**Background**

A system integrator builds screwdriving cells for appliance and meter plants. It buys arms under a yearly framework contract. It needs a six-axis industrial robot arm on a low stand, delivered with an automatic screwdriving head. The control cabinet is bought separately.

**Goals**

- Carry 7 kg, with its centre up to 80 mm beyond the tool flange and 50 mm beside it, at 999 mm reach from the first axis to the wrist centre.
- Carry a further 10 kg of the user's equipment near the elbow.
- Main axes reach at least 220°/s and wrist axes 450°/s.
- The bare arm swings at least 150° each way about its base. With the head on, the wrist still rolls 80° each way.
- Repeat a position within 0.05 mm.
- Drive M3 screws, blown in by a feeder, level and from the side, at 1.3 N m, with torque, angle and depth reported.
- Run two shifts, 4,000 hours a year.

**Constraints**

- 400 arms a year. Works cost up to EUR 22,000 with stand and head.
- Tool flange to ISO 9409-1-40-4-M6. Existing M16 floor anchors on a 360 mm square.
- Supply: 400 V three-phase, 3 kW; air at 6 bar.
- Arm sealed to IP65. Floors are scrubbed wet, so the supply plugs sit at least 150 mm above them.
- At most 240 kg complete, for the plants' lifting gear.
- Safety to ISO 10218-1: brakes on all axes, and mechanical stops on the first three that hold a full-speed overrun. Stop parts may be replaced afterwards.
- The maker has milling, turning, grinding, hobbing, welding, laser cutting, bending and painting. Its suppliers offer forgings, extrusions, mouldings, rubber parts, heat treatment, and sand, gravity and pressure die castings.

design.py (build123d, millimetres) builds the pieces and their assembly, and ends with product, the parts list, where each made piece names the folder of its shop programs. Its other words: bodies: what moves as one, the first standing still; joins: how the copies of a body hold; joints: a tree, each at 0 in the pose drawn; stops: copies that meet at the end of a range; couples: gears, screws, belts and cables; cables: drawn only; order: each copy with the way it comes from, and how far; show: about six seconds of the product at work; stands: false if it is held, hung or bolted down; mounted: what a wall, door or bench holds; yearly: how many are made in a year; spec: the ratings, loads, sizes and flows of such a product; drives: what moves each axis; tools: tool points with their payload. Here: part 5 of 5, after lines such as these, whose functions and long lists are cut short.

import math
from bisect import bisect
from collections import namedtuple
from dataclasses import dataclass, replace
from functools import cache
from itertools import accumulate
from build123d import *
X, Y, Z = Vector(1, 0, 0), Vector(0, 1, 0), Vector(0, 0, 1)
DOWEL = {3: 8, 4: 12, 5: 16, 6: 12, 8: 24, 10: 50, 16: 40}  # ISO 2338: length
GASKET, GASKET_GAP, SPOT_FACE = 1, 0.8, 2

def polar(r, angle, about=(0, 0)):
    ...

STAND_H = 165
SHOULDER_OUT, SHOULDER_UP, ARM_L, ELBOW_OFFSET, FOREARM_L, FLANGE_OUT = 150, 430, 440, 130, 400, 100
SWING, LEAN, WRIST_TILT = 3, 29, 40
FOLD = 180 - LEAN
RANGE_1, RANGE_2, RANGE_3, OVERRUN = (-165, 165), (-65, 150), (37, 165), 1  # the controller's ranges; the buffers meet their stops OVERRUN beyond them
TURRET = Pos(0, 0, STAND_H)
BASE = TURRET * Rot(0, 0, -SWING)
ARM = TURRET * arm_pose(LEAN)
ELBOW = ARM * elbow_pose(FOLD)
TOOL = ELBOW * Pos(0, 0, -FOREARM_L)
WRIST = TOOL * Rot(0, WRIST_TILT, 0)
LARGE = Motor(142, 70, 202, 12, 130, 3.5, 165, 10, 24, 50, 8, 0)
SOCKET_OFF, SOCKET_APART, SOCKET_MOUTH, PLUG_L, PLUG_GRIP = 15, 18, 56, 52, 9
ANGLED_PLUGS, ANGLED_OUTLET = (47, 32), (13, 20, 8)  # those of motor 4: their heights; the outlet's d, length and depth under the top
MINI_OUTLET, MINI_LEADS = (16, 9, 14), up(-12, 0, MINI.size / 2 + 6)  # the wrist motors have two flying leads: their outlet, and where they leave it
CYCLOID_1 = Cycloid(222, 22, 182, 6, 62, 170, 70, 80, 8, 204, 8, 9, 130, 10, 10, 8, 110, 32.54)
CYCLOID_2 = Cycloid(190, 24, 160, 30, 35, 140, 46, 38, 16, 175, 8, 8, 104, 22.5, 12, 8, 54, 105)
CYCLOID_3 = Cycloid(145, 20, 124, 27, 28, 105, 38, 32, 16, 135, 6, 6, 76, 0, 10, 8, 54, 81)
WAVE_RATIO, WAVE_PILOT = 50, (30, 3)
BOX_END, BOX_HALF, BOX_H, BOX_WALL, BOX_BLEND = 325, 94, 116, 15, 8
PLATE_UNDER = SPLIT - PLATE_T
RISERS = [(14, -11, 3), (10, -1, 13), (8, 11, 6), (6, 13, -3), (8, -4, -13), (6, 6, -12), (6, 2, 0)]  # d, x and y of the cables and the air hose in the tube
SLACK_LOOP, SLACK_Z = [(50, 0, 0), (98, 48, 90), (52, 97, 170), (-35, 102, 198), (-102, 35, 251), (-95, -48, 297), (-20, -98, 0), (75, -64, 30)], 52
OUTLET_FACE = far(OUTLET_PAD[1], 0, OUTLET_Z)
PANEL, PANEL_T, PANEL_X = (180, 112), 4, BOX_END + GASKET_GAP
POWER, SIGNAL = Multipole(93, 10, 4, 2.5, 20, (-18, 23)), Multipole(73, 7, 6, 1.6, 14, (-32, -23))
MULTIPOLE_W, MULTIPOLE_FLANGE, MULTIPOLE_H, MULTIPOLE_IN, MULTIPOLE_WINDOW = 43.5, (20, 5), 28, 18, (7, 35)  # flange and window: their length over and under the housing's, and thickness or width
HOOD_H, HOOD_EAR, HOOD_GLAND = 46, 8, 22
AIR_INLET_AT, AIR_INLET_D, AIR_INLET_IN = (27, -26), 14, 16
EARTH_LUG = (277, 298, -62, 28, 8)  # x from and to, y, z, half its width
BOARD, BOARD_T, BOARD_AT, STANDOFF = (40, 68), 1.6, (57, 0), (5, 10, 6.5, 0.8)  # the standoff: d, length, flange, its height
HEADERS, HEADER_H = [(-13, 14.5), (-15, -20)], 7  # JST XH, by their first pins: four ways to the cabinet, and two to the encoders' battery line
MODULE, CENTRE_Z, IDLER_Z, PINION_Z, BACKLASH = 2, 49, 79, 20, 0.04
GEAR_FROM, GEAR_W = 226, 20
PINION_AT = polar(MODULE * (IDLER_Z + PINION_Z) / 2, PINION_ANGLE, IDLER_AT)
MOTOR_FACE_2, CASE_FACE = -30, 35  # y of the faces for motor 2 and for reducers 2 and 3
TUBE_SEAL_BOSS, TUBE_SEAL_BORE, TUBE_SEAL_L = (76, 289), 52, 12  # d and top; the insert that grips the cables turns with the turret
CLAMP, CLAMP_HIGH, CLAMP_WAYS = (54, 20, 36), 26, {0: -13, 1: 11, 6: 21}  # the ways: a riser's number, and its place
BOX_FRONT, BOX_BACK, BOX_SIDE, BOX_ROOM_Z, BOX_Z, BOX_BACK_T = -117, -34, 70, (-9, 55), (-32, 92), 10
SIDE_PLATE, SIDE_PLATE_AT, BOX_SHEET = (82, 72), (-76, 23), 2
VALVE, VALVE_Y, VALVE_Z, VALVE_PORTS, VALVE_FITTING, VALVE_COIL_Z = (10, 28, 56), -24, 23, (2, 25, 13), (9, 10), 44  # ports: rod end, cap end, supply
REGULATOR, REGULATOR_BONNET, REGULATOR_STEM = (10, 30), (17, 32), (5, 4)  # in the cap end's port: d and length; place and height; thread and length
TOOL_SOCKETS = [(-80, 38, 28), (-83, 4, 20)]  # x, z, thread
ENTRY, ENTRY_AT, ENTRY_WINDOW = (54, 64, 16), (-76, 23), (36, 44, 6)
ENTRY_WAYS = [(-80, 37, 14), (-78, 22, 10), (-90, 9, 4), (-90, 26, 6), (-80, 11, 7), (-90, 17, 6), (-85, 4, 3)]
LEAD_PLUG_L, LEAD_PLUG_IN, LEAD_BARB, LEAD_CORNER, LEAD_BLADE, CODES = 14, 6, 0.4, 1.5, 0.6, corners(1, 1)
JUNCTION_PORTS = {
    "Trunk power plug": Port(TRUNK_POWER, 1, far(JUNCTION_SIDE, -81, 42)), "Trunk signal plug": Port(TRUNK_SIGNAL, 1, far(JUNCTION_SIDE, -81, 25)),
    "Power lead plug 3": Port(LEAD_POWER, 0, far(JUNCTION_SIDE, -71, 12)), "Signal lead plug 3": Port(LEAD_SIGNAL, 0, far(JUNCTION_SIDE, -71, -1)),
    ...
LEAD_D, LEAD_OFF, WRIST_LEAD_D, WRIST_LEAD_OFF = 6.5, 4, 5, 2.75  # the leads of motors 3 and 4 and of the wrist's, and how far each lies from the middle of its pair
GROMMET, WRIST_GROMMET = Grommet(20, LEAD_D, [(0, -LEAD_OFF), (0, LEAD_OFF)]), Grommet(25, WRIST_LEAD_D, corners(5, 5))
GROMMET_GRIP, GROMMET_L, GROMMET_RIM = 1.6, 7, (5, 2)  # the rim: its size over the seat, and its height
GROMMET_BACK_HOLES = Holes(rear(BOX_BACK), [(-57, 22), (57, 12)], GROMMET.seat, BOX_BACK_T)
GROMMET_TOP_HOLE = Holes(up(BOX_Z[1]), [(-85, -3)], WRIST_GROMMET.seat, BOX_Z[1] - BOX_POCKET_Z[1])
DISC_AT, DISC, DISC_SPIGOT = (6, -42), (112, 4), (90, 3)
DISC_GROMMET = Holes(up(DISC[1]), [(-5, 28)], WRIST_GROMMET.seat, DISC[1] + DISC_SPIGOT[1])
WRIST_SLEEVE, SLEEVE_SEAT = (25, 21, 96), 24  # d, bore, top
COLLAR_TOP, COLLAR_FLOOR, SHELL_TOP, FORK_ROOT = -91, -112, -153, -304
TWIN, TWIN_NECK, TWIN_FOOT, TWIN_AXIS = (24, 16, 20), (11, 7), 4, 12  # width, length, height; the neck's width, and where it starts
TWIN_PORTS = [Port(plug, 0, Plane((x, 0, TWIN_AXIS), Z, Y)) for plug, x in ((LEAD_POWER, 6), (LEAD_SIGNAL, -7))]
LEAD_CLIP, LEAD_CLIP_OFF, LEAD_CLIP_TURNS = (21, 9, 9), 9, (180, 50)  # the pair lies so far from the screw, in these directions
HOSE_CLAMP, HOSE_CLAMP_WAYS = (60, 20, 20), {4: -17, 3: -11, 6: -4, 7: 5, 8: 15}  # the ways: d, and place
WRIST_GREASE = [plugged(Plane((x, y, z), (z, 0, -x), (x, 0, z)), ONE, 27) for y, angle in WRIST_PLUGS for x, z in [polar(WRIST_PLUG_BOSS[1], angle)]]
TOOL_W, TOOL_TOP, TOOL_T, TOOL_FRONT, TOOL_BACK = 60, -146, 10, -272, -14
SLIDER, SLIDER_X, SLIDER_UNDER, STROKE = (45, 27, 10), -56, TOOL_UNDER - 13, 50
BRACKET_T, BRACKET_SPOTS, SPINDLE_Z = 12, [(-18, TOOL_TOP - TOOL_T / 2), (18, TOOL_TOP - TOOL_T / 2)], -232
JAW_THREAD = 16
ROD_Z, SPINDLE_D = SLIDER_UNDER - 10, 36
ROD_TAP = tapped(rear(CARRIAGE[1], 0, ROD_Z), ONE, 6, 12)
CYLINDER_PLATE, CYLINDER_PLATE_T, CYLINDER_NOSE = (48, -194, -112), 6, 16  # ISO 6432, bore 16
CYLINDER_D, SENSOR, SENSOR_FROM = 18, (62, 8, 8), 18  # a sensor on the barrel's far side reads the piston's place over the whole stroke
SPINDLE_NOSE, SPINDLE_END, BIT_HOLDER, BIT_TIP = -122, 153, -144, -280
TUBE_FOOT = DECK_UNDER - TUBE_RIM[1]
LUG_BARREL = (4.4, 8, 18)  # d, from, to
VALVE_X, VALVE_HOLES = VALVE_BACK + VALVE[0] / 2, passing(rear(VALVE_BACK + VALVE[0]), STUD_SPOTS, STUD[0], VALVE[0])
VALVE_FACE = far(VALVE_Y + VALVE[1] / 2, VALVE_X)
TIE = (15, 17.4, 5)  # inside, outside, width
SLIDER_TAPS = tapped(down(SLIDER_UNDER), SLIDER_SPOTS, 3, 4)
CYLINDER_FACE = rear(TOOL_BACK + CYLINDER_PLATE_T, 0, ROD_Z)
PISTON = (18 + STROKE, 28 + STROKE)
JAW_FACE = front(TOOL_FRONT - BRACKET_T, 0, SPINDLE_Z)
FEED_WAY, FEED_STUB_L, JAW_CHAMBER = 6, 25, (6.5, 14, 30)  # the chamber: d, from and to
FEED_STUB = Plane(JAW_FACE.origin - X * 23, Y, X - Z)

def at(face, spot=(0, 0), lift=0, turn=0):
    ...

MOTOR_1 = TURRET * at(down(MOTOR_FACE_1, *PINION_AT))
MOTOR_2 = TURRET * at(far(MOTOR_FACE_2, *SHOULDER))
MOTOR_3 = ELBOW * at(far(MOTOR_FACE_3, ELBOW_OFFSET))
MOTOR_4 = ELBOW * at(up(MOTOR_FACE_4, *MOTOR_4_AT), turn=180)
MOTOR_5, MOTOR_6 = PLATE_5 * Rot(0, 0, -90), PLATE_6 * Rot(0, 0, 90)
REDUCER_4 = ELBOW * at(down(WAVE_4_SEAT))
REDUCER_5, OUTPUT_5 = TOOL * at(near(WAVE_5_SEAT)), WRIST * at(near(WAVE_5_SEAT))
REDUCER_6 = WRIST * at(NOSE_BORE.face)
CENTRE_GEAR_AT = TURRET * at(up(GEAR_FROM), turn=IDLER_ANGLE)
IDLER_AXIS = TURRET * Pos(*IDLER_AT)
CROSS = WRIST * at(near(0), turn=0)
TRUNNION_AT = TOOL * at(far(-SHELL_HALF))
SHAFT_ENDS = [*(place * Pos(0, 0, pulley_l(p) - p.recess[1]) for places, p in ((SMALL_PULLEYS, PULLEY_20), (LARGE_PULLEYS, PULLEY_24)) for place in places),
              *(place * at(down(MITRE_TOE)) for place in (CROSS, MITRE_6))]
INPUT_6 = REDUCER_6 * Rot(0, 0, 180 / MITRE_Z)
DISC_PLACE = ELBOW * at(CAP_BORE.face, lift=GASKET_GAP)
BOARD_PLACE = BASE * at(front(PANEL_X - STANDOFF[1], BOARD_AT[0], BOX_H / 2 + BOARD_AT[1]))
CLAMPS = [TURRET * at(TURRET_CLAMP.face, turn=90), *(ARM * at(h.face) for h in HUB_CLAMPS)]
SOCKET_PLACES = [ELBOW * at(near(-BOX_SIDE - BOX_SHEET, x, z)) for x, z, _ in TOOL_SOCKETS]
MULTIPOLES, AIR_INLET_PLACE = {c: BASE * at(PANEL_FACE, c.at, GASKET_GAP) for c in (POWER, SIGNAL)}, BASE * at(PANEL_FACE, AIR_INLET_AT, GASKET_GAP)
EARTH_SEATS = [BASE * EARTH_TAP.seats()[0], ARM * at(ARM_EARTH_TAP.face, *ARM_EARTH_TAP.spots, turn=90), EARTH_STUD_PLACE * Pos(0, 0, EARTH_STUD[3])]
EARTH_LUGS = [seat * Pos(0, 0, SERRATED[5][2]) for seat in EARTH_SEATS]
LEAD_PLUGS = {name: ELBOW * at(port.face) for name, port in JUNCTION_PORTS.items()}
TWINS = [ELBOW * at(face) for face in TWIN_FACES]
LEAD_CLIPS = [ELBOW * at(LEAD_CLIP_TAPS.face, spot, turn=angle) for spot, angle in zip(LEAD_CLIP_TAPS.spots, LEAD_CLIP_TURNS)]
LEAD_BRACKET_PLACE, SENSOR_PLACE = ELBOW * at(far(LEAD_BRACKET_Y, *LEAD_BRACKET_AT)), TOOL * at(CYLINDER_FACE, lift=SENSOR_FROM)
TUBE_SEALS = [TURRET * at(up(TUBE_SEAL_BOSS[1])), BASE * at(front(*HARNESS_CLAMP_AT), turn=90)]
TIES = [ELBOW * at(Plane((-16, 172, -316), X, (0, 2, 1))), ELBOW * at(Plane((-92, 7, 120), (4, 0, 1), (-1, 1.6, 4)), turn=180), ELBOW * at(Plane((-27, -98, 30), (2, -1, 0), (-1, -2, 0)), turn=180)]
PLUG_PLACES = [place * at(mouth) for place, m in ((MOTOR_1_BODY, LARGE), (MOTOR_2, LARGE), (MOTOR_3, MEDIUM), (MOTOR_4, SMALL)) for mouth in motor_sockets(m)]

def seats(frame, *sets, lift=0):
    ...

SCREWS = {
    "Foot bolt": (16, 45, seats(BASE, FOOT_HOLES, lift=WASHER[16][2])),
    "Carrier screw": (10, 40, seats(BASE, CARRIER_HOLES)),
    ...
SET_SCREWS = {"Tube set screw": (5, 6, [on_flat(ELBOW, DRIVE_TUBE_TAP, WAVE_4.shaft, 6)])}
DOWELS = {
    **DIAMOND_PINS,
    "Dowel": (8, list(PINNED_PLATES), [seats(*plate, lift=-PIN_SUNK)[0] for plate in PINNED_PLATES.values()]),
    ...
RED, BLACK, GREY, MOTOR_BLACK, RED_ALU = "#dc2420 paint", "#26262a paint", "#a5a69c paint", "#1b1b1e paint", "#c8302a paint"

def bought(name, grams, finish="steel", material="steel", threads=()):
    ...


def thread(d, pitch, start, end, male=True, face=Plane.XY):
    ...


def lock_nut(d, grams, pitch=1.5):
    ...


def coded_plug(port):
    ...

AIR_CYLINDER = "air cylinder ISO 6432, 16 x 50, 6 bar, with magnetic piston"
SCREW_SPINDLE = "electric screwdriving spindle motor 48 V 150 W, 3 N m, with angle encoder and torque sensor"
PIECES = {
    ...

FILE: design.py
    "Lock nut M20": lock_nut(20, 6), "Nose nut": lock_nut(16, 4),
    "Junction block": bought("potted distribution block with fifteen coded sockets, 630 V 9 A, IP67", 130, "grey plastic", "PA6"),
    **{name: coded_plug(port) for name, port in JUNCTION_PORTS.items()}, "Wrist motor plug": coded_plug(TWIN_PORTS[0]), "Wrist encoder plug": coded_plug(TWIN_PORTS[1]),
    "Rail": bought("miniature linear guide MGN12", 90), "Slider": bought("miniature linear guide MGN12", 55, "blackened steel", threads=SLIDER_TAPS.threads()),
    "Cylinder": bought(AIR_CYLINDER, 70, "aluminium", "aluminium", [thread(CYLINDER_NOSE, 1.5, -CYLINDER_PLATE_T, -15, face=CYLINDER_FACE)]),
    "Piston rod": bought(AIR_CYLINDER, 30, threads=[thread(6, 1, 6, -10, face=ROD_TAP.face)]),
    "Feed sensor": bought("magnetic position sensor for air cylinders, range 50, 24 V, output 0 to 10 V, IP67", 12, "black plastic", "PA6"),
    "Sensor band": bought("spring clip band for a barrel of 18", 2, material="stainless steel 304") | {"flexible": True},
    "Spindle": bought(SCREW_SPINDLE, 900, MOTOR_BLACK, "aluminium"),
    "Spindle shaft": bought(SCREW_SPINDLE, 80),
    "Bit": bought("hex screwdriver bit 2.5, quarter inch shank", 9),
    "Feed jaws": bought("screw feed nose with sprung jaws, M16x1.5", 80, threads=[thread(JAW_THREAD, 1.5, -BRACKET_T, -18, face=JAW_FACE)]),
}
SETS = {**SCREWS, **SET_SCREWS, **DOWELS}


def named(*items):
    """Copy names: a set of screws or dowels gives all of its copies, another name its first, and (name, numbers...) those."""
    names = []
    for item in items:
        name, *numbers = item if isinstance(item, tuple) else (item,)
        count = len(SETS[name][2]) if name in SETS else 1
        names += [f"{name}-{k}" for k in numbers or range(1, count + 1)]
    return names


def span(name, first, last):
    return name, *range(first, last + 1)


def motor_case(kind, k=1):
    return [(f"{kind} {part}", k) for part in ("motor", "stator", "brake", "encoder")]


def motor_unit(kind, k=1):
    return [*motor_case(kind, k), (f"{kind} rotor", k)]


def unit(axis):
    return [f"Reducer {axis} {part}" for part in (("case", "carrier", "input") if axis < 4 else ("ring", "output", "input"))]


def bearing(name, k=1):
    return [(f"{name} bearing inner", k), (f"{name} bearing outer", k)]


def shaft_end(k):
    return [("End washer", k), ("End screw", k)]


def point(frame, *p):
    return [round(v, 3) for v in (frame * Pos(*p)).position]


def way(frame, v=Z):
    return [round(c, 5) for c in (frame * Pos(v)).position - frame.position]


BODIES = {
    "base": named("Base"),
    "turret": named("Reducer 1 case", "Case 1 O-ring", "Gear plate", "Index pin", span("Sealing washer", 1, 8), "Gear plate screw", "Stop pin", "Stop sleeve", "Stop pin screw", ("Dowel", 2), ("Diamond pin", 2), ("Idler bearing outer", 1, 2),
                    "Centre bearing outer", "Pinion bearing", "Turret", "Rim screw", "Lip seal", "Tube seal", ("Grease plug", 1, 2), *motor_case("Large", 1), *motor_case("Large", 2), ("Large motor O-ring", 1, 2),
                    span("Motor washer", 1, 8), "Large motor screw", ("Motor plug", 1, 2), ("Encoder plug", 1, 2), "Reducer 2 case", "Case 2 O-ring", "Case 2 screw", "Cable clamp", ("Clamp screw", 1)),
    "centre gear": named("Reducer 1 input", "Centre gear", "Centre gear screw", "Centre bearing inner"),
    "idler": named("Idler", "Idler shaft", ("Idler bearing inner", 1, 2)),
    "rotor 1": named("Large rotor", "Pinion", "Pinion screw"),
    "rotor 2": named(("Large rotor", 2), "Reducer 2 input", "Input 2 screw"),
    "upper arm": named("Upper arm", "Reducer 2 carrier", "Reducer 2 dowel", "Shoulder screw", "Stop bar", "Stop bar dowel", "Stop bar screw", span("Buffer", 1, 4), ("Cable clamp", 2, 3), ("Clamp screw", 2, 3),
                       "Reducer 3 carrier", "Reducer 3 dowel", "Elbow screw", ("Hub O-ring", 1, 2), span("Shoulder washer", 1, 8), span("Elbow washer", 1, 6), ("Grease plug", 4, 5),
                       ("Earth washer", 2), ("Earth lug", 2), ("Earth screw", 2)),
    "elbow": named("Elbow housing", "Reducer 3 case", "Case 3 O-ring", "Case 3 screw", ("Grease plug", 3), *motor_case("Medium"), "Medium motor O-ring", "Motor 3 screw", *motor_case("Small"),
                   span("Motor 4 washer", 1, 4), "Motor 4 screw", ("Motor plug", 3), ("Encoder plug", 3), "Angled power plug", "Angled encoder plug", "Belt 4", "Tube bearing outer", "Reducer 4 ring", "Ring 4 screw",
                   "Cap gasket", "Cap", "Cap screw", "Disc gasket", "Disc", "Disc screw", ("Grommet", 1, 2), ("Wrist grommet", 1, 2), ("Cable tie", 2, 3), "Junction block", "Junction screw",
                   *JUNCTION_PORTS, "Box cover", "Socket plate", "Gland plate", span("Box washer", 1, 8), "Box screw", "Signal socket", "Signal socket nut",
                   "Service socket", "Lock nut M20", "Cable entry", "Entry screw", span("Clinch nut", 1, 8), ("Valve stud", 1, 2), "Valve", "Regulator", ("Valve nut", 1, 2)),
    "rotor 3": named("Medium rotor", "Reducer 3 input", "Input 3 screw"),
    "rotor 4": named("Small rotor", "Pulley 30", "Motor 4 end washer", "Motor 4 end screw"),
    "input 4": named("Reducer 4 input", "Drive tube", "Tube set screw", "Tube bearing inner", "Pulley 36", "Tube pulley screw"),
    "forearm": named("Forearm", "Reducer 4 output", "Reducer 4 dowel", "Collar screw", "Cable sleeve", "Root gasket", "Root plate", "Root screw", *motor_case("Wrist", 1), *motor_case("Wrist", 2), ("Wrist motor plug", 1, 2),
                     ("Motor plate", 1, 2), "Wrist motor screw", "Motor plate screw", "Belt 5", "Belt 6", ("Side gasket", 1, 2), ("Side cover", 1, 2), "Cover screw", "Reducer 5 ring",
                     "Ring 5 screw", "Trunnion", "Trunnion screw", "Wrist bearing inner", ("Shaft bearing outer", 1, 2), "Gauge plug", "Cable tie", ("Wrist encoder plug", 1, 2), ("Twin socket", 1, 2),
                     "Twin socket screw", ("Lead clip", 1, 2), "Lead clip screw", ("Bracket spacer", 1, 2), "Lead bracket", "Lead bracket screw", "Hose clamp", "Hose clamp screw"),
    "rotor 5": named("Wrist rotor", "Pulley 20", *shaft_end(1)),
    "input 5": named("Reducer 5 input", ("Key", 3), "Pulley 24", *shaft_end(3)),
    "rotor 6": named(("Wrist rotor", 2), ("Pulley 20", 2), *shaft_end(2)),
    "cross shaft": named("Cross shaft", ("Key", 1, 2), ("Shaft bearing inner", 1, 2), ("Pulley 24", 2), *shaft_end(4), "Mitre spacer", "Mitre gear", *shaft_end(5)),
    "wrist": named("Wrist body", ("Black grease plug", 2, 3), "Reducer 5 output", "Reducer 5 dowel", "Wrist screw", "Wrist bearing outer", "Reducer 6 ring", "Ring 6 screw"),
    "input 6": named("Reducer 6 input", ("Key", 4), ("Mitre spacer", 2), ("Mitre gear", 2), *shaft_end(6)),
    "flange": named("Tool flange", "Reducer 6 output", "Reducer 6 dowel", "Flange screw", "Flange dowel", "Wedge", "Wedge screw", "Wedge dowel", "Wedge diamond pin", "Tool plate", "Tool plate screw", "Gusset", "Gusset screw", "Cylinder plate",
                    "Cylinder plate screw", "Cylinder", "Feed sensor", ("Sensor band", 1, 2), ("Nose nut", 1, 2), "Rail", ("Side dowel", 1, 2), "Rail screw",
                    "Nose bracket", "Bracket dowel", "Bracket diamond pin", "Bracket screw", "Feed jaws"),
    "carriage": named("Carriage", "Slider", ("Side dowel", 3, 4), "Carriage screw", "Pinch screw", "Piston rod", "Rod nut", "Spindle"),
    "bit": named("Spindle shaft", "Bit"),
}


def join(a, b, how):
    return [*named(a, b), how]


JOINS = [
    join("Stand floor", "Stand column", "weld"), join("Stand plate", "Stand column", "weld"),
    *(join(("Stand rib", k), f"Stand {piece}", "weld") for k in range(1, 5) for piece in ("floor", "column", "plate")),
    *(join((name, k), host, "press") for name, (_, hosts, _) in DOWELS.items() for k, host in enumerate(hosts, 1)),  # the dowels are m6, and tight in the holes that they are pressed into
    *(join(("Standoff", k), "Panel", "weld") for k in range(1, 5)), join("Earth stud", "Panel", "weld"),
    join("Cable tube", "Base", "press"), join("Cable sleeve", "Forearm", "press"), join("Idler", "Idler shaft", "press"), join("Lip seal", "Turret", "press"), join("Tube seal", "Turret", "press"),
    *(join(("Idler bearing inner", k), "Idler shaft", "press") for k in (1, 2)),
    join("Centre bearing inner", "Centre gear", "press"), join("Pinion bearing", "Gear plate", "press"), join("Stop sleeve", "Stop pin", "press"),
    join("Tube bearing inner", "Drive tube", "press"), join("Wrist bearing inner", "Trunnion", "press"), join(("Shaft bearing outer", 2), "Trunnion", "press"),
    *(join(grommet, "Elbow housing", "press") for grommet in ("Grommet", ("Grommet", 2), "Wrist grommet")), join(("Wrist grommet", 2), "Disc", "press"), join("Gauge plug", "Forearm", "press"),
    *(join(("Clinch nut", k), "Box cover" if k < 5 else "Gland plate", "press") for k in range(1, 9)), *(join(("Valve stud", k), "Box cover", "weld") for k in (1, 2)),
    *(join(plug, "Junction block", "snap") for plug in JUNCTION_PORTS),
    *(join((plug, k), ("Twin socket", k), "snap") for plug in ("Wrist motor plug", "Wrist encoder plug") for k in (1, 2)),
    join("Carriage", "Spindle", "clamp"), join("Harness clamp", ("Tube seal", 2), "clamp"),
    *(join(("Sensor band", k), held, "clamp") for k in (1, 2) for held in ("Cylinder", "Feed sensor")),
    join("Bit", "Spindle shaft", "press"),  # it slides into the hexagon, and the holder's ball catch keeps it
]


def hinge(name, on, moves, frame, axis=Z, limits=None, now=0):
    return {"name": name, "type": "hinge", "on": on, "moves": moves, "at": point(frame, 0, 0, 0), "axis": way(frame, axis), **({"range": [v - now for v in limits]} if limits else {})}


# The ranges are the controller's, for the bare arm. Axes 1 to 3 have stops just beyond them: the sleeve of the stop pin meets the base's lug, and the buffers the turret and the elbow's lugs.
# The controller also interlocks axes 2 and 3. Behind -50 on axis 2 it holds axis 3 at 70 or more, or the elbow's belt case would meet motor 1;
# past 70 it holds axis 3 at 150 or less, and past 115 at 135 or less, or the forearm would meet the turret.
JOINTS = [
    hinge("axis 1", "base", "turret", TURRET * Pos(0, 0, PLATE_UNDER - 30), Z, RANGE_1, SWING),
    hinge("axis 2", "turret", "upper arm", ARM * Pos(0, CASE_FACE, 0), -Y, RANGE_2, LEAN),
    hinge("axis 3", "upper arm", "elbow", ARM * Pos(0, CASE_FACE, ARM_L), -Y, RANGE_3, FOLD),
    hinge("axis 4", "elbow", "forearm", REDUCER_4, Z, (-210, 210)),
    hinge("axis 5", "forearm", "wrist", TOOL, Y, (-137, 137), WRIST_TILT),
    hinge("axis 6", "wrist", "flange", REDUCER_6, Z, (-2700, 2700)),
    hinge("centre gear", "turret", "centre gear", CENTRE_GEAR_AT), hinge("idler", "turret", "idler", IDLER_AXIS * Pos(0, 0, GEAR_FROM)), hinge("rotor 1", "turret", "rotor 1", MOTOR_1, -Z),
    hinge("rotor 2", "turret", "rotor 2", MOTOR_2, -Z), hinge("rotor 3", "elbow", "rotor 3", MOTOR_3, -Z),
    hinge("input 4", "elbow", "input 4", REDUCER_4), hinge("rotor 4", "elbow", "rotor 4", MOTOR_4, -Z),
    hinge("input 5", "forearm", "input 5", REDUCER_5, -Z), hinge("rotor 5", "forearm", "rotor 5", MOTOR_5),
    hinge("input 6", "wrist", "input 6", REDUCER_6), hinge("rotor 6", "forearm", "rotor 6", MOTOR_6),
    # It runs in the forearm's trunnion, but its turn is counted from the wrist, where the mitre gears mesh; so rotor 6 lacks its share of axis 5
    hinge("cross shaft", "wrist", "cross shaft", TRUNNION_AT, -Z),
    {"name": "feed", "type": "slide", "on": "flange", "moves": "carriage", "at": point(TOOL, SLIDER_X, 0, SLIDER_UNDER), "axis": way(TOOL, -X), "range": [0, STROKE]},
    hinge("bit", "carriage", "bit", TOOL * Pos(SPINDLE_NOSE, 0, SPINDLE_Z), -X),
]


def geared(follows, drive, ratio, a, b, **more):
    return {"follows": follows, "drive": drive, "ratio": ratio, "between": named(a, b), **more}


def belted(follows, drive, a, b, band):
    return {"follows": follows, "drive": drive, "between": named(a, b), "belt": f"{band}-1"}


COUPLES = [
    geared("centre gear", "axis 1", -CYCLOID_1.ratio, "Reducer 1 input", "Reducer 1 carrier", unit=True),
    geared("idler", "centre gear", -CENTRE_Z / IDLER_Z, "Idler", "Centre gear"),
    geared("rotor 1", "idler", -IDLER_Z / PINION_Z, "Pinion", "Idler"),
    geared("rotor 2", "axis 2", CYCLOID_2.ratio, "Reducer 2 input", "Reducer 2 carrier", unit=True),
    geared("rotor 3", "axis 3", -CYCLOID_3.ratio, "Reducer 3 input", "Reducer 3 carrier", unit=True),
    *(geared(f"input {k}", f"axis {k}", -WAVE_RATIO, f"Reducer {k} input", f"Reducer {k} output", unit=True) for k in (4, 5, 6)),
    belted("rotor 4", "input 4", "Pulley 30", "Pulley 36", "Belt 4"),
    belted("rotor 5", "input 5", "Pulley 20", "Pulley 24", "Belt 5"),
    geared("cross shaft", "input 6", -1, "Mitre gear", ("Mitre gear", 2)),
    belted("rotor 6", "cross shaft", ("Pulley 20", 2), ("Pulley 24", 2), "Belt 6"),
]


def driven(joint, kind, k, rated, peak, speed, **more):
    return {"joint": joint, "by": named((f"{kind} stator", k), (f"{kind} rotor", k)), "rated": rated, "peak": peak, "speed": speed, "brake": True, **more}


# No axis is rated above what its reducer bears, or what motor and gearing give.
DRIVES = [
    driven("axis 1", "Large", 1, 380, 1100, 250), driven("axis 2", "Large", 2, 410, 1030, 250), driven("axis 3", "Medium", 1, 167, 410, 300),
    driven("axis 4", "Small", 1, 39, 98, 550), driven("axis 5", "Wrist", 1, 25, 56, 550), driven("axis 6", "Wrist", 2, 16, 34, 600, **{"with": "axis 5"}),
    {"joint": "feed", "by": named("Cylinder", "Piston rod"), "rated": 34, "peak": 104, "speed": 300},  # forward at 1.7 bar, and back at 6
    {"joint": "bit", "by": named("Spindle", "Spindle shaft"), "rated": 1.5, "peak": 3, "speed": 5400},
]


# ================================================================ Cables
def cable(d, *runs, finish="black rubber"):
    """Each run is a body, its frame, and points (x, y, z) or (x, y, z, direction) in that frame."""
    return {"d": d, "finish": finish, "through": [[body, point(frame, *p[:3]), *([way(frame, Vector(p[3]).normalized())] if p[3:] else [])] for body, frame, *points in runs for p in points]}


def socket_pin(c, u, v):
    """A spot on the back of a socket of the base."""
    return PANEL_X + PANEL_T + GASKET_GAP - MULTIPOLE_IN, c.at[0] + u, BOX_H / 2 + c.at[1] + v


def riser(k, start):
    """From the panel through the harness clamp, loosely round the base, and up the hollow of axis 1. Between the two inserts that grip it, 1 m of it twists: 165 degrees a metre."""
    _, x, y = RISERS[k]
    loop = [(*polar(y, heading + 90, spot), SLACK_Z + x, (*polar(-1, heading), 0)) for *spot, heading in reversed(SLACK_LOOP)]
    gripped = [(x, y, z, Z) for z in (-TUBE_SEAL_L, 3)]
    return [("base", BASE, (*start, -X), (RISER_FAN_X, *RISER_FAN[k])), ("base", TUBE_SEALS[1], *gripped), ("base", TURRET, *loop, (x, y, TUBE_FOOT, Z)), ("turret", TUBE_SEALS[0], *gripped)]


def plug_end(body, k):
    return body, PLUG_PLACES[k], (0, 0, PLUG_L - PLUG_GRIP, -Z)


def from_block(plug, sense=1):
    """The back of a plug on the junction block, for a lead that starts there, or with a sense of -1 ends there."""
    return "elbow", LEAD_PLUGS[plug], (0, 0, LEAD_PLUG_L, Z * sense)


def entry(k, sense):
    """Through the entry frame, outward or with a sense of -1 inward."""
    x, z, _ = ENTRY_WAYS[k]
    return [(x, y, z, Y * sense) for y in (BOX_SIDE, BOX_SIDE + BOX_SHEET + ENTRY[2] + 4)[::sense]]

def trunk(k, start, way_in, end):
    """From the panel to the box on the elbow, with slack loops of 0.5 m at axis 2 and 0.3 to 0.4 m at axis 3, in which it never bends under 3.5 diameters"""
    x, (gx, gz, _) = CLAMP_WAYS[k], ENTRY_WAYS[way_in]
    return cable(RISERS[k][0], *riser(k, start), ("turret", CLAMPS[0], (x, -12, CLAMP_HIGH, Y), (x, 12, CLAMP_HIGH, Y)), ("turret", TURRET, (10, 172, 304 + x, (-0.1, 1, -0.7)), (-70, 236, 266 + x, -X)),
                 ("upper arm", ARM, (0.8 * x - 44, 182 + x / 2, x / 3 - 86, (0.7, -1, 0.9))), ("upper arm", CLAMPS[1], (x, 0, CLAMP_HIGH, -Y)), ("upper arm", ARM, (x, 126, ARM_L / 2, Z)), ("upper arm", CLAMPS[2], (x, 0, CLAMP_HIGH, -Y)),
                 ("elbow", ELBOW, (78 + x / 2, 180 + x / 2, 62 + x / 2, (-1, 1.3, 0.3)), (gx + 68, 212 + x, gz + 18, (-1, -0.3, -0.2)), *entry(way_in, -1)), end)


def valve_port(k, sense=1):
    return "elbow", ELBOW, (VALVE_X, VALVE_FACE.origin.Y + (REGULATOR if k == 1 else VALVE_FITTING)[1], VALVE_PORTS[k], Y * sense)


def through_back(side, s):
    y, z = GROMMET_BACK_HOLES.spots[side]
    return (BOX_BACK - BOX_BACK_T - 4, y, z + s, X), (BOX_BACK, y, z + s, X)


def motor_3_lead(k, s):
    """From the junction block round the barrel and under the boss."""
    return cable(LEAD_D, from_block(f"{LEAD_KINDS[k]} lead plug 3"), ("elbow", ELBOW, *through_back(1, s), (6 + s, 66, -26, (0.3, 0.2, -1)), (32, 66, -84 + s, (0.7, -0.4, -0.6)),
                 (66, 8, -104 + s, (0.4, -1, 0)), (ELBOW_OFFSET + (2 * k - 1) * SOCKET_APART, -44, -98, -Y)), plug_end("elbow", 4 + k))


def motor_4_lead(k, s):
    """From the junction block along under the belt case to an angled plug."""
    high = ANGLED_PLUGS[k] - ANGLED_OUTLET[2]
    last = [(ANGLED_OUTLET[1] + past, 0, high, -X) for past in ((30, 0), (0,))[k]]
    return cable(LEAD_D, from_block(f"{LEAD_KINDS[k]} lead plug 4"), ("elbow", ELBOW, *through_back(0, s), (-19, -75, 24 + s, -Y)), ("elbow", TIES[2], (0, -s, TIE[2] / 2, Z)),
                 ("elbow", ELBOW, (-37, -128, 34 + s, -Y)), ("elbow", PLUG_PLACES[6 + k], *last))


def wrist_lead(motor, k):
    """From the junction block over the cap, down the hollow of axis 4, round the coil and through the clip to a twin socket"""
    side, s = 1 - 2 * motor, 1 - 2 * k
    off, (wide, _), close = s * side * WRIST_LEAD_OFF, WRIST_GROMMET.ways[0], 3.5
    (x, y), (dx, dy) = GROMMET_TOP_HOLE.spots[0], (a + b for a, b in zip(DISC_AT, DISC_GROMMET.spots[0]))
    radius, pitch, start, top, ends = WRIST_COIL
    turns = [(radius, angle, top - pitch * (angle - start) / 360, 90, pitch / (2 * math.pi * radius)) for angle in range(start, ends[motor] + 1, 90)]
    coil = [(*polar(side * off, angle + lead - 90, polar(side * r, angle)), z, (*polar(side, angle + lead), -fall)) for r, angle, z, lead, fall in WRIST_COIL_START + turns]
    return cable(WRIST_LEAD_D, from_block(f"{LEAD_KINDS[k]} lead plug {5 + motor}"),
                 ("elbow", ELBOW, *((x - s * wide, y + side * wide, BOX_Z[1] + z, Z) for z in (-GROMMET_L, GROMMET_RIM[1]))), ("elbow", TIES[1], *((s * close, -side * close, z, Z) for z in (0, TIE[2]))),
                 ("elbow", ELBOW, ((x + dx) / 2, (y + dy) / 2 + 16 + side * close, 184 + s * close, (dx - x, dy - y - 20, 0))),
                 ("elbow", seats(DISC_PLACE, DISC_GROMMET)[0], *((s * wide, side * wide, z, -Z) for z in (GROMMET_RIM[1], -GROMMET_L))),
                 ("elbow", ELBOW, (s * close, side * close, WRIST_SLEEVE[2] - 6, -Z)), ("forearm", ELBOW, (s * close, side * close, COLLAR_FLOOR, -Z), *coil),
                 ("forearm", LEAD_CLIPS[motor], *((LEAD_CLIP_OFF - off, way * LEAD_CLIP[1] / 2, LEAD_CLIP[2] / 2, Y) for way in (-1, 1))),
                 ("forearm", ELBOW, *((u + off * across, v + off * along, z, heading) for u, v, z, heading, (across, along) in WRIST_LEAD_ENDS[motor])),
                 ("forearm", TWINS[motor], (s * WRIST_LEAD_OFF, -TWIN[1], TWIN_AXIS, Y)))


def flying_lead(motor, k):
    """A wrist motor's own lead: out past the waist of its plate, to the twin socket"""
    x, side, bend, (rise, aside) = (1 - 2 * k) * WRIST_LEAD_OFF, 1 - 2 * motor, 16, FLYING_LEADS[motor][k]
    return cable(WRIST_LEAD_D, ("forearm", (MOTOR_5, MOTOR_6)[motor] * at(MINI_LEADS), (x, 0, 0, Z), (x, 0, rise, Z), (x + side * bend, aside * bend, rise + bend, (side, aside, 0))),
                 ("forearm", TWINS[motor] * at(TWIN_PORTS[k].face), (0, 0, LEAD_PLUG_L, -Z)))


def clamped(d, sense=1):
    """Through the hose clamp toward the head, or with a sense of -1 from it."""
    return "forearm", LEAD_BRACKET_PLACE, *((HOSE_CLAMP_WAYS[d], way * sense * HOSE_CLAMP[1] / 2, HOSE_CLAMP[2] / 2, Y * sense) for way in (-1, 1))


def tool_lead(start, way_out, loop, tied, *tail):
    """From the box on the elbow in a slack loop behind the forearm to the hose clamp, and in another to the screwdriving head."""
    d = ENTRY_WAYS[way_out][2]
    return cable(d, start, ("elbow", ELBOW, *entry(way_out, 1), *loop), ("forearm", TIES[0], (*tied, TIE[2], -Z), (*tied, 0, -Z)), clamped(d), *tail)


def earth_wire(start, k):
    return cable(3, start, ("upper arm" if k == 1 else "base", EARTH_LUGS[k], (LUG_BARREL[2], 0, LUG_BARREL[0] / 2, -X)), finish="#9cbf1e plastic")


PAIR, LEAD_KINDS = ((0, LEAD_OFF), (1, -LEAD_OFF)), ("Power", "Signal")
RISER_FAN_X, RISER_FAN = 259, [(-31, 56), (-14, 42), (-1, 76), (-14, 55), (-22, 70), (-47, 57), (4, 54)]  # y and z of each riser between panel and harness clamp
# The wrist's two pairs of leads are heat-set into one coil of two starts and 2.7 turns in the collar, so that axis 4 bends them instead of twisting them:
# over its 210 degrees each way the coil closes to a radius of 23 and opens to 36, in a room of 46.
WRIST_COIL_START = [(21, 127, -133, 28, 0.3), (38, 180, -138, 90, 0.04)]  # radius, angle, z, heading from the radius, fall
WRIST_COIL = (28, 11.5, 270, -140, (1080, 900))  # radius, pitch, first angle, its z, and each pair's last angle
# From the clips to the windows: x, y, z, heading, and the way the pair lies
WRIST_LEAD_ENDS = [[(24, 58, -167.5, Y, (1, 0)), (25, 74, -183.5, -Z, (1, 0))],
                   [(-35.5, 8, -171, (0, -1, -0.4), (-1, 0)), (-35.5, -12, -200, -Z, (-0.4, -1)), (-35.5, -22, -262, (0, -0.4, -1), (-0.4, -1)), (-35, -58, -290, -Y, (-1, 0))]]
FLYING_LEADS = [[(8, -0.1), (13, -0.5)], [(13, -0.3), (8, 0)]]  # how far each runs before it bends, and how much it then heads aside
# Supply: the cabinet, which is left out, has a drive for each axis on a 560 V link, a 48 V drive for the spindle, a 24 V rail of 6 A for the brakes and the valve,
# and a 5.3 V rail of 1 A for the encoders, each with its fuse. Its two-channel stop circuit cuts the drives and the 24 V rail, so that every brake closes.
# Power socket, 35 of its 40 contacts (18 phases, 12 for the brakes, 3 for the spindle, 2 for the valve): motors 1 and 2 (14 A peak) with their brakes by a lead of 8 each;
# motors 3 (8 A), 4 (4 A), 5 and 6 (2.5 A) with their brakes, the spindle (4 A) and the valve by the trunk of 14.
# Signal socket, 41 of its 42 contacts (12 for data, 12 for the thermistors, 2 for the 5.3 V rail, 8 for the tool sockets, 2 for the spindle's data, 3 for the feed sensor, 2 for the cell's test):
# encoders and thermistors 1 and 2 by a lead of 6 each; 3 to 6 and the tool's signals by the trunk of 10. It is a size smaller than the power socket, so the cabinet's leads can't be crossed.
# The encoders run on the 5.3 V rail. Each also has a battery core, 25 microamperes, which only keeps its count of turns, and which the battery board feeds.
# The junction block takes the power trunk on 26 of 28 ways (12 phases, 8 for the brakes, 3 for the spindle, 2 for the valve, and earth, which mates first), and the signal trunk
# on 33 of 36 (8 for data, 8 for the thermistors, 2 for the 5.3 V rail, the battery line, 8 for the tool sockets, 2 for the spindle's data, 3 for the feed sensor, the screen).
# It passes them on: to each of motors 3 to 6 by a power lead of 6 ways (3 phases, earth, 2 for the brake) and a signal lead of 8 (2 each for data, thermistor and 5.3 V; battery line, screen);
# to the spindle by 8 (3 phases, earth, and 2 each for the 5.3 V and the data of its encoder and torque sensor); to the tool sockets by 6 and 2, the valve by 2 and the feed sensor by 3.
# Torque, angle and depth tell a seated screw from a missing or cross-threaded one; the next screw is blown, and the arm moves, only when the feed sensor shows the bit back.
# Block, plugs and valve are sealed, and the box only guards them; the valve vents into it.
# Earth: wires from the power socket to the base and to the panel, one from the trunk to the upper arm, and a core in each power lead to the motor's frame, which is bolted to its link.
# Their lugs lie on serrated washers on bare metal, without thread locker; serrated washers also earth the sheets of the box.
# Air: 6 bar from the inlet by a hose of 6 to the valve, which it also pilots. At rest the valve feeds the cylinder's rod end, which holds the bit back with 104 N, seven times the carriage's weight.
# Switched on, it feeds the cap end through the regulator, which is locked at 1.7 bar: the bit's 34 N and the head's weight then ask at most 12.7 of the 13 N m that axis 5 may carry.
CABLES = [
    trunk(0, socket_pin(POWER, -24, -4), 0, from_block("Trunk power plug", -1)), trunk(1, socket_pin(SIGNAL, 10, -6), 1, from_block("Trunk signal plug", -1)),
    trunk(6, (PANEL_X + PANEL_T + GASKET_GAP - AIR_INLET_IN, AIR_INLET_AT[0], BOX_H / 2 + AIR_INLET_AT[1]), 5, valve_port(2, -1)),
    *(cable(d, *riser(2 + k, socket_pin(*((POWER, 28, 0), (SIGNAL, 15, 3))[k])), ("turret", TURRET, (x + 45, -6 - 10 * k, 338, X), (PINION_AT[0] - 45 + (1 - 2 * k) * SOCKET_APART, -22, 385, (1, 0, 0.6))), plug_end("turret", k))
      for k, (d, x, _) in enumerate(RISERS[2:4])),
    *(cable(d, *riser(4 + k, socket_pin(*((POWER, 2, 5), (SIGNAL, -21, 9))[k])), ("turret", TURRET, (8 + 6 * k, -48, 326 - 8 * k, (-0.2, -1, 0)), (-30 + 10 * k, -88, 318 - 8 * k, -X), (-85 + 20 * k, -64, 326, (-0.8, 0.6, 0.1))),
            ("turret", TURRET, (-SHOULDER_OUT + (2 * k - 1) * SOCKET_APART + 28, -58, 340, -X)), plug_end("turret", 2 + k)) for k, (d, _, _) in enumerate(RISERS[4:6])),
    *(lead(k, s) for lead in (motor_3_lead, motor_4_lead) for k, s in PAIR),
    *(lead(motor, k) for lead in (wrist_lead, flying_lead) for motor in (0, 1) for k in (0, 1)),
    *(cable(6, from_block(plug), ("elbow", ELBOW, (x, -BOX_SIDE + 8, z, -Y))) for plug, (x, z, _) in zip(("Tool signal plug", "Tool supply plug"), TOOL_SOCKETS)),
    # the valve's coil
    cable(3, from_block("Valve lead plug"), ("elbow", ELBOW, (VALVE_X + 10, -52, VALVE_COIL_Z - 8, (-1, 0, 0.8)), (VALVE_X, VALVE_Y - VALVE[1] / 2, VALVE_COIL_Z, Y))),
    # the 5.3 V rail and the cell's test from the signal socket to the battery board, and the battery line back to the encoder leads
    *(cable(4 - k, ("base", BASE, (*socket_pin(SIGNAL, 25, 8 - 16 * k), -X), (PANEL_X - 50, 18, BOX_H / 2 - 6 + 0.8 * y, Y)), ("base", BOARD_PLACE, (x, y, BOARD_T + HEADER_H, -Z))) for k, (x, y) in enumerate(HEADERS)),
    earth_wire(("base", BASE, (*socket_pin(POWER, -36, -10), -X), (EARTH_LUG[1] - 4, -30, 50)), 0),
    earth_wire(("upper arm", CLAMPS[2], (-5, CLAMP[1] / 2, CLAMP_HIGH, Y), (-2, 66, 24, Y), (0, 78, 12, -Z)), 1),
    earth_wire(("base", BASE, (*socket_pin(POWER, -4, -11), -X), (PANEL_X - 28, -16, BOX_H / 2 + 2), (PANEL_X - 14, -8, BOX_H / 2 - 2, X)), 2),
    # The head's leads and hoses are fast in the entry frame and in the hose clamp. While this head is on, the controller's soft limits hold axes 4 and 6 to 90 degrees each way,
    # and axis 5 between -70 and 100; the loop before the clamp, 0.55 m to its tie, has the slack for axis 4, and that after it for axes 5 and 6.
    tool_lead(from_block("Spindle lead plug"), 4, [(-48, 186, -20), (20, 310, -130), (30, 310, -250)], (3.8, 0),
              ("forearm", TOOL, (80, 132, -62), (175, 186, -104)), ("flange", TOOL, (246, 170, -180), (256, 104, -228)), ("carriage", TOOL, (232, 32, -234), (SPINDLE_END + 26, 0, SPINDLE_Z, -X))),
    tool_lead(valve_port(1), 3, [(-94, 126, 18), (-50, 212, -32), (8, 316, -130), (18, 316, -250)], (-2.2, 3.6),
              ("forearm", TOOL, (70, 132, -68), (165, 182, -112)), ("flange", TOOL, (228, 158, -180), (224, 84, -196), (170, 16, -180), (TOOL_BACK + CYLINDER_PLATE_T + PISTON[1] + 28, 0, ROD_Z, -X))),
    tool_lead(from_block("Sensor lead plug"), 6, [(-54, 184, -30), (12, 306, -134), (22, 306, -250)], (-0.5, -5),
              ("forearm", TOOL, (64, 132, -73), (160, 180, -118)), ("flange", TOOL, (222, 156, -184), (218, 86, -200), (166, 23, -183), (TOOL_BACK + CYLINDER_PLATE_T + SENSOR_FROM + SENSOR[0], (CYLINDER_D + SENSOR[2]) / 2, ROD_Z, -X))),
    tool_lead(valve_port(0), 2, [(-80, 148, -22), (-64, 244, -116), (-106, 280, -180), (-104, 292, -240), (-58, 292, -276), (-18, 264, -284), (-20, 216, -292)], (-4.2, -2.6),
              ("forearm", TOOL, (30, 136, -70)), ("flange", TOOL, (74, 196, -160), (64, 170, -226), (20, 96, -206), (0, 40, ROD_Z, -Y), (0, 10.5, ROD_Z, -Y))),
    # the hose that blows screws to the jaws; it ends just past the hose clamp, where the feeder's hose is pushed on
    cable(8, ("flange", TOOL * at(FEED_STUB), (0, 0, FEED_STUB_L, Z)), ("flange", TOOL, (-260, -3, -273), (-175, -8, -305), (-90, -6, -350), (0, 0, -368), (84, 12, -358), (154, 42, -322), (196, 84, -292), (206, 140, -230), (166, 160, -110)), ("forearm", TOOL, (86, 122, -54)),
          clamped(8, -1), ("forearm", LEAD_BRACKET_PLACE, (HOSE_CLAMP_WAYS[8], -HOSE_CLAMP[1] - 4, HOSE_CLAMP[2] / 2, -Y)), finish="clear"),
    # the leads to the cabinet
    *(cable(c.lead, ("base", place, (0, 0, MULTIPOLE_H + HOOD_H + HOOD_GLAND, Z)), ("base", BASE, (560 + 60 * k, 70 + 10 * k, 75 - 45 * k, (0, 1, -0.1)), (520 + 45 * k, 190, 10 - 30 * k), (480 + 40 * k, 350, c.lead / 2 + 1 - STAND_H, Y)),
            finish="grey plastic") for k, (c, place) in enumerate(MULTIPOLES.items())),
]


# ================================================================ Order of assembly
def first(*items):
    return {"put": named(*items)}


def put(frame, side, travel, *items):
    return {"put": [item for item in items if str(item).startswith("@")] or named(*items), "from": way(frame, side), "travel": travel}


def drive(name, *numbers):
    """Screws of one set that all come from the same side."""
    _, length, places = SETS[name]
    return put(places[numbers[0] - 1 if numbers else 0], Z, length + 4, (name, *numbers))


def fed(frame, *moves, item):
    """A piece that comes in by several straight moves, listed from its place outward."""
    return {"put": [item] if str(item).startswith("@") else named(item), "path": [way(frame, move) for move in moves]}


def pin(name, *numbers):
    d, _, places = DOWELS[name]
    return put(places[numbers[0] - 1 if numbers else 0], Z, DOWEL[d], (name, *numbers))


def retain(k):
    """The washer and the screw on the end of a shaft."""
    return [put(SHAFT_ENDS[k - 1], Z, 6, ("End washer", k)), drive("End screw", k)]


def earth(k, travel):
    return [put(EARTH_SEATS[k - 1], Z, travel, (name, k)) for name in ("Earth washer", "Earth lug")]


def group(name, *steps):
    return {"group": name, "steps": list(steps)}


def wound(name):
    return {"put": named(name), "in_place": "wound"}  # an endless belt: it is slid on with the motor's pulley, and tensioned by shifting the motor


def through_sheet(frame, outside, inside):
    """A socket from outside, and its nut from inside."""
    return [put(frame, Z, 24, outside), put(frame, -Z, 20, inside)]


def large_motor(k, frame, travel, *parts):
    fixings = range(4 * k - 3, 4 * k + 1)
    return [put(frame, -Z, travel, *parts), put(frame, -Z, LARGE.length, ("Motor washer", *fixings)), drive("Large motor screw", *fixings), put(frame, Z, 14, ("Motor plug", k), ("Encoder plug", k))]


def wrist_motor(k, frame):
    fixings = range(4 * k - 3, 4 * k + 1)
    return [group(f"wrist motor {k}", first(*motor_unit("Wrist", k)), put(frame, Z, 30, ("Motor plate", k)), drive("Wrist motor screw", *fixings),
                  put(frame, Z, 25, ("Pulley 20", k)), *retain(k)),
            put(frame, Z, 125, f"@wrist motor {k}"), drive("Motor plate screw", *fixings), wound(f"Belt {4 + k}"),
            *(fed(TWINS[k - 1], Y * (LEAD_PLUG_IN + 1), Z * TWIN[2], item=(plug, k)) for plug in ("Wrist motor plug", "Wrist encoder plug")),
            put(frame, Z, 35, ("Side gasket", k)), put(frame, Z, 35, ("Side cover", k)), drive("Cover screw", *(range(1, 4), range(4, 9))[k - 1])]


# The harness is laid in as the links go on, and plugged before panel and box are closed.
ORDER = [
    first("Stand floor"), put(BASE, Z, 25, "Stand column"), put(BASE, Z, 140, span("Stand rib", 1, 4)), put(BASE, Z, 20, "Stand plate"), pin("Dowel", 1), pin("Diamond pin", 1),
    group("reducer 1", first(*unit(1)), pin("Reducer 1 dowel")),
    group("pedestal", first("Base"), put(BASE, -Z, 300, "Cable tube"), put(BASE, Z, 170, "Deck O-ring"), put(BASE, Z, 170, "@reducer 1"), drive("Carrier screw"), put(BASE * at(OUTLET_FACE), Z, 12, "Black grease plug"),
          put(BASE, -Z, 12, "Bottom gasket"), put(BASE, -Z, 12, "Bottom cover"), drive("Bottom screw")),
    put(BASE, Z, 25, "@pedestal"), put(BASE, Z, 30, span("Foot washer", 1, 4)), drive("Foot bolt"),
    group("harness clamp", first("Harness clamp"), put(BASE, -X, 15, ("Tube seal", 2)), drive("Harness pinch screw")), fed(BASE, X * 10, Y * 20, X * 130, item="@harness clamp"), drive("Harness clamp screw"),
    group("panel", first("Panel"), put(BASE, -X, 5, span("Standoff", 1, 4), "Earth stud"), put(BASE, X, 5, "Socket seal", "Signal socket seal", "Air inlet seal"), *through_sheet(AIR_INLET_PLACE, "Air inlet", "Air inlet nut"),
          put(BASE, X, 24, "Base socket", "Base signal socket"), drive("Socket screw"), *earth(3, 15), put(BASE, -X, 15, "Earth nut"), put(BASE, -X, 15, "Battery board"), drive("Board screw")),
    *earth(1, 35), put(BASE, X, 40, ("Earth screw", 1)), put(BASE, X, 15, "Panel gasket"), put(BASE, X, 35, "@panel"), drive("Panel screw"), put(BASE, X, 25, "Base plug", "Base signal plug"), drive("Hood screw"),
    # axis 1
    group("gear plate", first("Gear plate"), put(TURRET, Z, 15, "Pinion bearing"), pin("Dowel", 2), pin("Diamond pin", 2), put(TURRET, -Z, 20, "Index pin")),
    put(TURRET, Z, 95, "Case 1 O-ring"), put(TURRET, Z, 150, "@gear plate"), put(TURRET, Z, 15, span("Sealing washer", 1, 8)), drive("Gear plate screw"),
    put(TURRET, Z, 70, "Centre gear"), drive("Centre gear screw"), put(TURRET, Z, 30, *bearing("Centre")),
    group("idler", first("Idler shaft"), put(TURRET, Z, 45, "Idler"), put(TURRET, -Z, 15, *bearing("Idler", 1)), put(TURRET, Z, 15, *bearing("Idler", 2))),
    group("turret", first("Turret"), put(TURRET, -Z, 60, "Lip seal")),
    put(TURRET, Z, 80, "@idler"), put(TURRET, Z, 80, "@turret"), drive("Rim screw"), put(TURRET, -Y, 15, "Grease plug"), put(TURRET, Z, 15, ("Grease plug", 2)), put(TURRET, Z, 15, "Tube seal"),
    group("stop pin", first("Stop pin"), put(TURRET, -Z, 55, "Stop sleeve")), fed(TURRET, -Z * 20, X * 80, item="@stop pin"), drive("Stop pin screw"),
    put(CLAMPS[0], Z, 5, "Cable clamp"), drive("Clamp screw", 1),
    group("motor 1", first(*motor_unit("Large", 1)), put(MOTOR_1, Z, 60, "Large motor O-ring"), put(MOTOR_1, Z, 50, "Pinion"), drive("Pinion screw")),
    *large_motor(1, MOTOR_1, 145, "@motor 1"),
    # axis 2; the input gears of reducers 2 and 3 are screwed to their motors first, and go in and come out with them
    group("reducer 2", first(*unit(2)), pin("Reducer 2 dowel"), put(TURRET, -Y, 60, "Case 2 O-ring")),
    put(TURRET, Y, 90, "@reducer 2"), drive("Case 2 screw"), put(TURRET, -Y, 15, ("Large motor O-ring", 2)),
    *large_motor(2, MOTOR_2, 70, *motor_unit("Large", 2)), drive("Input 2 screw"),
    group("stop bar", first("Stop bar"), put(ARM, Y, 20, "Stop bar dowel")),
    group("upper arm", first("Upper arm"), put(ARM, -Y, 40, "@stop bar"), drive("Stop bar screw"), put(ARM, -X, 16, ("Buffer", 1, 3)), put(ARM, X, 16, ("Buffer", 2, 4)),
          put(ARM, Y, 20, ("Grease plug", 4, 5)), put(ARM, Y, 20, ("Earth washer", 2)), fed(ARM, Y * 15, Z * 30, Y * 45, item=("Earth lug", 2)), drive("Earth screw", 2)),
    put(ARM, Y, 5, "Hub O-ring"), put(ARM, Y, 60, "@upper arm"), put(ARM, Y, 45, span("Shoulder washer", 1, 8)), drive("Shoulder screw"),
    # axes 3 and 4
    group("reducer 3", first(*unit(3)), pin("Reducer 3 dowel"), put(ELBOW, -Y, 60, "Case 3 O-ring")),
    group("drive 4", first(*unit(4)), pin("Reducer 4 dowel"), put(ELBOW, Z, 20, "Drive tube"), drive("Tube set screw"), put(ELBOW, Z, 40, *bearing("Tube"))),
    group("elbow", first("Elbow housing"), put(ELBOW, Y, 90, "@reducer 3"), drive("Case 3 screw"), put(ELBOW, -Y, 15, "Medium motor O-ring"),
          put(ELBOW, -Y, 170, *motor_unit("Medium")), drive("Motor 3 screw"), drive("Input 3 screw"), put(ELBOW, Y, 14, ("Motor plug", 3), ("Encoder plug", 3)), put(ELBOW, X, 15, ("Grease plug", 3)),
          put(ELBOW, -Z, 190, "@drive 4"), drive("Ring 4 screw"), put(ELBOW, Z, 50, "Pulley 36"), drive("Tube pulley screw"),
          put(ELBOW, -Z, 190, *motor_unit("Small")), put(ELBOW, Z, 45, span("Motor 4 washer", 1, 4)), drive("Motor 4 screw"),
          put(ELBOW, Z, 14, "Angled encoder plug"), put(ELBOW, Z, 14, "Angled power plug"),
          put(ELBOW, Z, 50, "Pulley 30"), put(ELBOW, Z, 25, "Motor 4 end washer"), drive("Motor 4 end screw"), wound("Belt 4"),
          put(ELBOW, X, 9, ("Grommet", 1, 2)), put(ELBOW, Z, 15, "Wrist grommet"), put(ELBOW, -X, 70, "Junction block"), drive("Junction screw"), put(ELBOW, Y, 20, ("Hub O-ring", 2))),
    put(ELBOW, -Y, 160, "@elbow"), put(ARM, Y, 45, span("Elbow washer", 1, 6)), drive("Elbow screw"),
    put(ARM, Y, 45, ("Cable clamp", 2, 3)), drive("Clamp screw", 2, 3),
    put(ELBOW, -Z, 20, "Forearm"), drive("Collar screw"), put(ELBOW, Z, 230, "Cable sleeve"),
    # the wrist's leads go in by the windows, plugs first, and up the sleeve; their coils are clipped through the open root
    *(step for k, place in enumerate(TWINS, 1) for step in (put(place, Z, 10, ("Twin socket", k)), drive("Twin socket screw", 2 * k - 1, 2 * k))),
    *(fed(ELBOW, -Z * 10, -Y * 20, -Z * 140, item=("Lead clip", k)) for k in (1, 2)), drive("Lead clip screw"),
    put(ELBOW, -Z, 170, "Root gasket"), put(ELBOW, -Z, 170, "Root plate"), drive("Root screw"),
    put(ELBOW, Z, 15, "Cap gasket"), put(ELBOW, Z, 20, "Cap"), drive("Cap screw"), put(ELBOW, Z, 5, "Disc gasket"), put(ELBOW, Z, 15, "Disc"), drive("Disc screw"), put(ELBOW, Z, 15, ("Wrist grommet", 2)),
    # the box: its leads are plugged from the open front and sides, and then it is closed
    *(fed(ELBOW, Z * (LEAD_PLUG_IN + 1), -X * 50, item=f"{kind} lead plug {axis}") for kind in ("Signal", "Power") for axis in (5, 6)),
    *(put(ELBOW, side, 60, *(name for name, port in JUNCTION_PORTS.items() if port.face.z_dir == side)) for side in (Y, -Y)),
    group("valve", first("Valve"), put(ELBOW, Y, 12, "Regulator")),
    group("box cover", first("Box cover"), put(ELBOW, X, 5, ("Valve stud", 1, 2)), put(ELBOW, Y, 5, ("Clinch nut", 1, 2)), put(ELBOW, -Y, 5, ("Clinch nut", 3, 4)),
          put(ELBOW, X, 20, "@valve"), put(ELBOW, X, 8, ("Valve nut", 1, 2))),
    group("socket plate", first("Socket plate"), *through_sheet(SOCKET_PLACES[0], "Signal socket", "Signal socket nut"), *through_sheet(SOCKET_PLACES[1], "Service socket", "Lock nut M20")),
    group("gland plate", first("Gland plate"), put(ELBOW, -Y, 5, span("Clinch nut", 5, 8))),
    put(ELBOW, -X, 25, "@box cover"), put(ELBOW, -Y, 25, "@socket plate"), put(ELBOW, -Y, 5, span("Box washer", 1, 4)), drive("Box screw", 1, 2, 3, 4),
    put(ELBOW, Y, 25, "@gland plate"), put(ELBOW, Y, 5, span("Box washer", 5, 8)), drive("Box screw", 5, 6, 7, 8), put(ELBOW, Y, 10, "Cable entry"), drive("Entry screw"),
    # axes 5 and 6
    group("wrist body", first("Wrist body"), pin("Reducer 5 dowel")), put(WRIST, -Z, 130, "@wrist body"),
    group("drive 5", first(*unit(5)), put(REDUCER_5, X, 5, ("Key", 3)), put(TOOL, Y, 20, "Pulley 24"), *retain(3)),
    put(TOOL, Y, 50, "@drive 5"), drive("Ring 5 screw"), put(TOOL, -Y, 100, "Wrist screw"),
    group("trunnion", first("Trunnion"), put(TOOL, Y, 25, *bearing("Wrist")), put(TOOL, Y, 15, *bearing("Shaft", 2)), put(TOOL, -Y, 60, "Cross shaft"), put(TOOL, -Y, 25, *bearing("Shaft", 1)),
          put(TOOL, Y, 20, "Mitre spacer"), put(CROSS, X, 5, ("Key", 1, 2)), put(TOOL, Y, 20, "Mitre gear"), *retain(5), put(TOOL, -Y, 20, ("Pulley 24", 2)), *retain(4)),
    put(TOOL, -Y, 65, "@trunnion"), drive("Trunnion screw"), put(TOOL, -Y, 12, "Gauge plug"),
    group("drive 6", first(*unit(6)), put(WRIST, Z, 20, ("Mitre spacer", 2)), put(INPUT_6, X, 5, ("Key", 4)), put(WRIST, Z, 20, ("Mitre gear", 2)), *retain(6)),
    put(WRIST, -Z, 70, "@drive 6"), drive("Ring 6 screw"),
    group("tool flange", first("Tool flange"), pin("Reducer 6 dowel")), put(WRIST, -Z, 10, "@tool flange"), drive("Flange screw"),
    *(put(WRIST * at(plug.face), Z, 12, ("Black grease plug", k)) for k, plug in enumerate(WRIST_GREASE, 2)),
    *wrist_motor(1, MOTOR_5), *wrist_motor(2, MOTOR_6),
    # The screwdriving head is built on the bench, and goes on the wedge whole.
    group("wedge", first("Wedge"), pin("Wedge dowel"), pin("Wedge diamond pin"), put(WRIST, Z, 12, "Flange dowel")), put(WRIST, -Z, 15, "@wedge"), put(WRIST, -Z, 130, "Wedge screw"),
    group("carriage", first("Carriage"), pin("Side dowel", 3, 4)),
    group("nose", first("Nose bracket"), put(TOOL, -X, 25, "Feed jaws"), put(TOOL, X, 15, ("Nose nut", 2))),
    group("head", first("Tool plate"), pin("Side dowel", 1, 2), pin("Bracket dowel"), pin("Bracket diamond pin"), put(TOOL, Z, 10, "Gusset"), drive("Gusset screw"), put(TOOL, -Z, 15, "Rail", "Slider"), drive("Rail screw", 1, 2, 3, 6),
          {**drive("Rail screw", 4, 5), "aside": {"Slider-1": way(TOOL, -X * 65)}},
          put(TOOL, X, 10, "Cylinder plate"), drive("Cylinder plate screw"), put(TOOL, X, 45, "Cylinder", "Piston rod"), put(TOOL, -X, 34, "Nose nut"), put(TOOL, -X, 16, "Rod nut"),
          put(TOOL, Y, 20, "Feed sensor"), {"put": named(("Sensor band", 1, 2)), "in_place": "opened"},
          fed(TOOL, -X * 14, -Z * 40, item="@carriage"), drive("Carriage screw"),  # the piston rod is turned into the carriage, and locked by its nut
          put(TOOL, X, 75, "Spindle", "Spindle shaft"), drive("Pinch screw"), put(TOOL, -X, 15, "Bit"), put(TOOL, -X, 20, "@nose"), drive("Bracket screw")),
    put(TOOL, -Z, 50, "@head"), drive("Tool plate screw"),
    put(ELBOW, Y, 25, ("Bracket spacer", 1, 2)), put(ELBOW, Y, 10, "Lead bracket"), drive("Lead bracket screw"), put(ELBOW, Y, 10, "Hose clamp"), drive("Hose clamp screw"),
    {"put": named(span("Cable tie", 1, 3)), "in_place": "tied"},
]

product = {
    "name": "Six-axis industrial robot arm, 7 kg, with screwdriving head",
    "yearly": 400,
    "pieces": PIECES, "bodies": BODIES, "joins": JOINS, "joints": JOINTS, "couples": COUPLES, "drives": DRIVES, "cables": CABLES, "order": ORDER,
    "stops": [{"joint": "feed", "at": end, "between": named("Piston rod", "Cylinder")} for end in (0, STROKE)],
    "tools": [{"on": "Tool flange-1", "at": point(WRIST, 0, 0, -FLANGE_OUT), "payload_kg": 7}],
    "stands": False, "mounted": named("Stand floor"),
    "show": [
        {"move": {"feed": STROKE, "bit": 720}, "seconds": 0.7},
        {"move": {"feed": 0, "axis 2": -24, "axis 3": -30}, "seconds": 0.8},
        {"move": {"axis 1": 85, "axis 2": -10, "axis 3": -66, "axis 4": 90, "axis 5": -60, "axis 6": 90}, "seconds": 1.5},
        {"move": {"feed": STROKE, "bit": 1440}, "seconds": 0.7},
        {"move": {"feed": 0, "axis 1": -60, "axis 2": -24, "axis 3": -40, "axis 4": -60, "axis 5": -10, "axis 6": -60}, "seconds": 1.6},
        {"move": {f"axis {k}": 0 for k in range(1, 7)}, "seconds": 1.2},
    ],
    "spec": {"grams": 215000, "volts": 400, "watts": 3000, "ip": 65, "mates": [["Tool flange-1", "PCD 40"]],
             # only the inlet: from there the air goes on in hoses, which are listed as cables
             "flows": [{"of": "air", "bar": 6, "in": point(AIR_INLET_PLACE, 0, 0, 12), "out": point(AIR_INLET_PLACE, 0, 0, 2 - AIR_INLET_IN), "bore": 4}]},
}
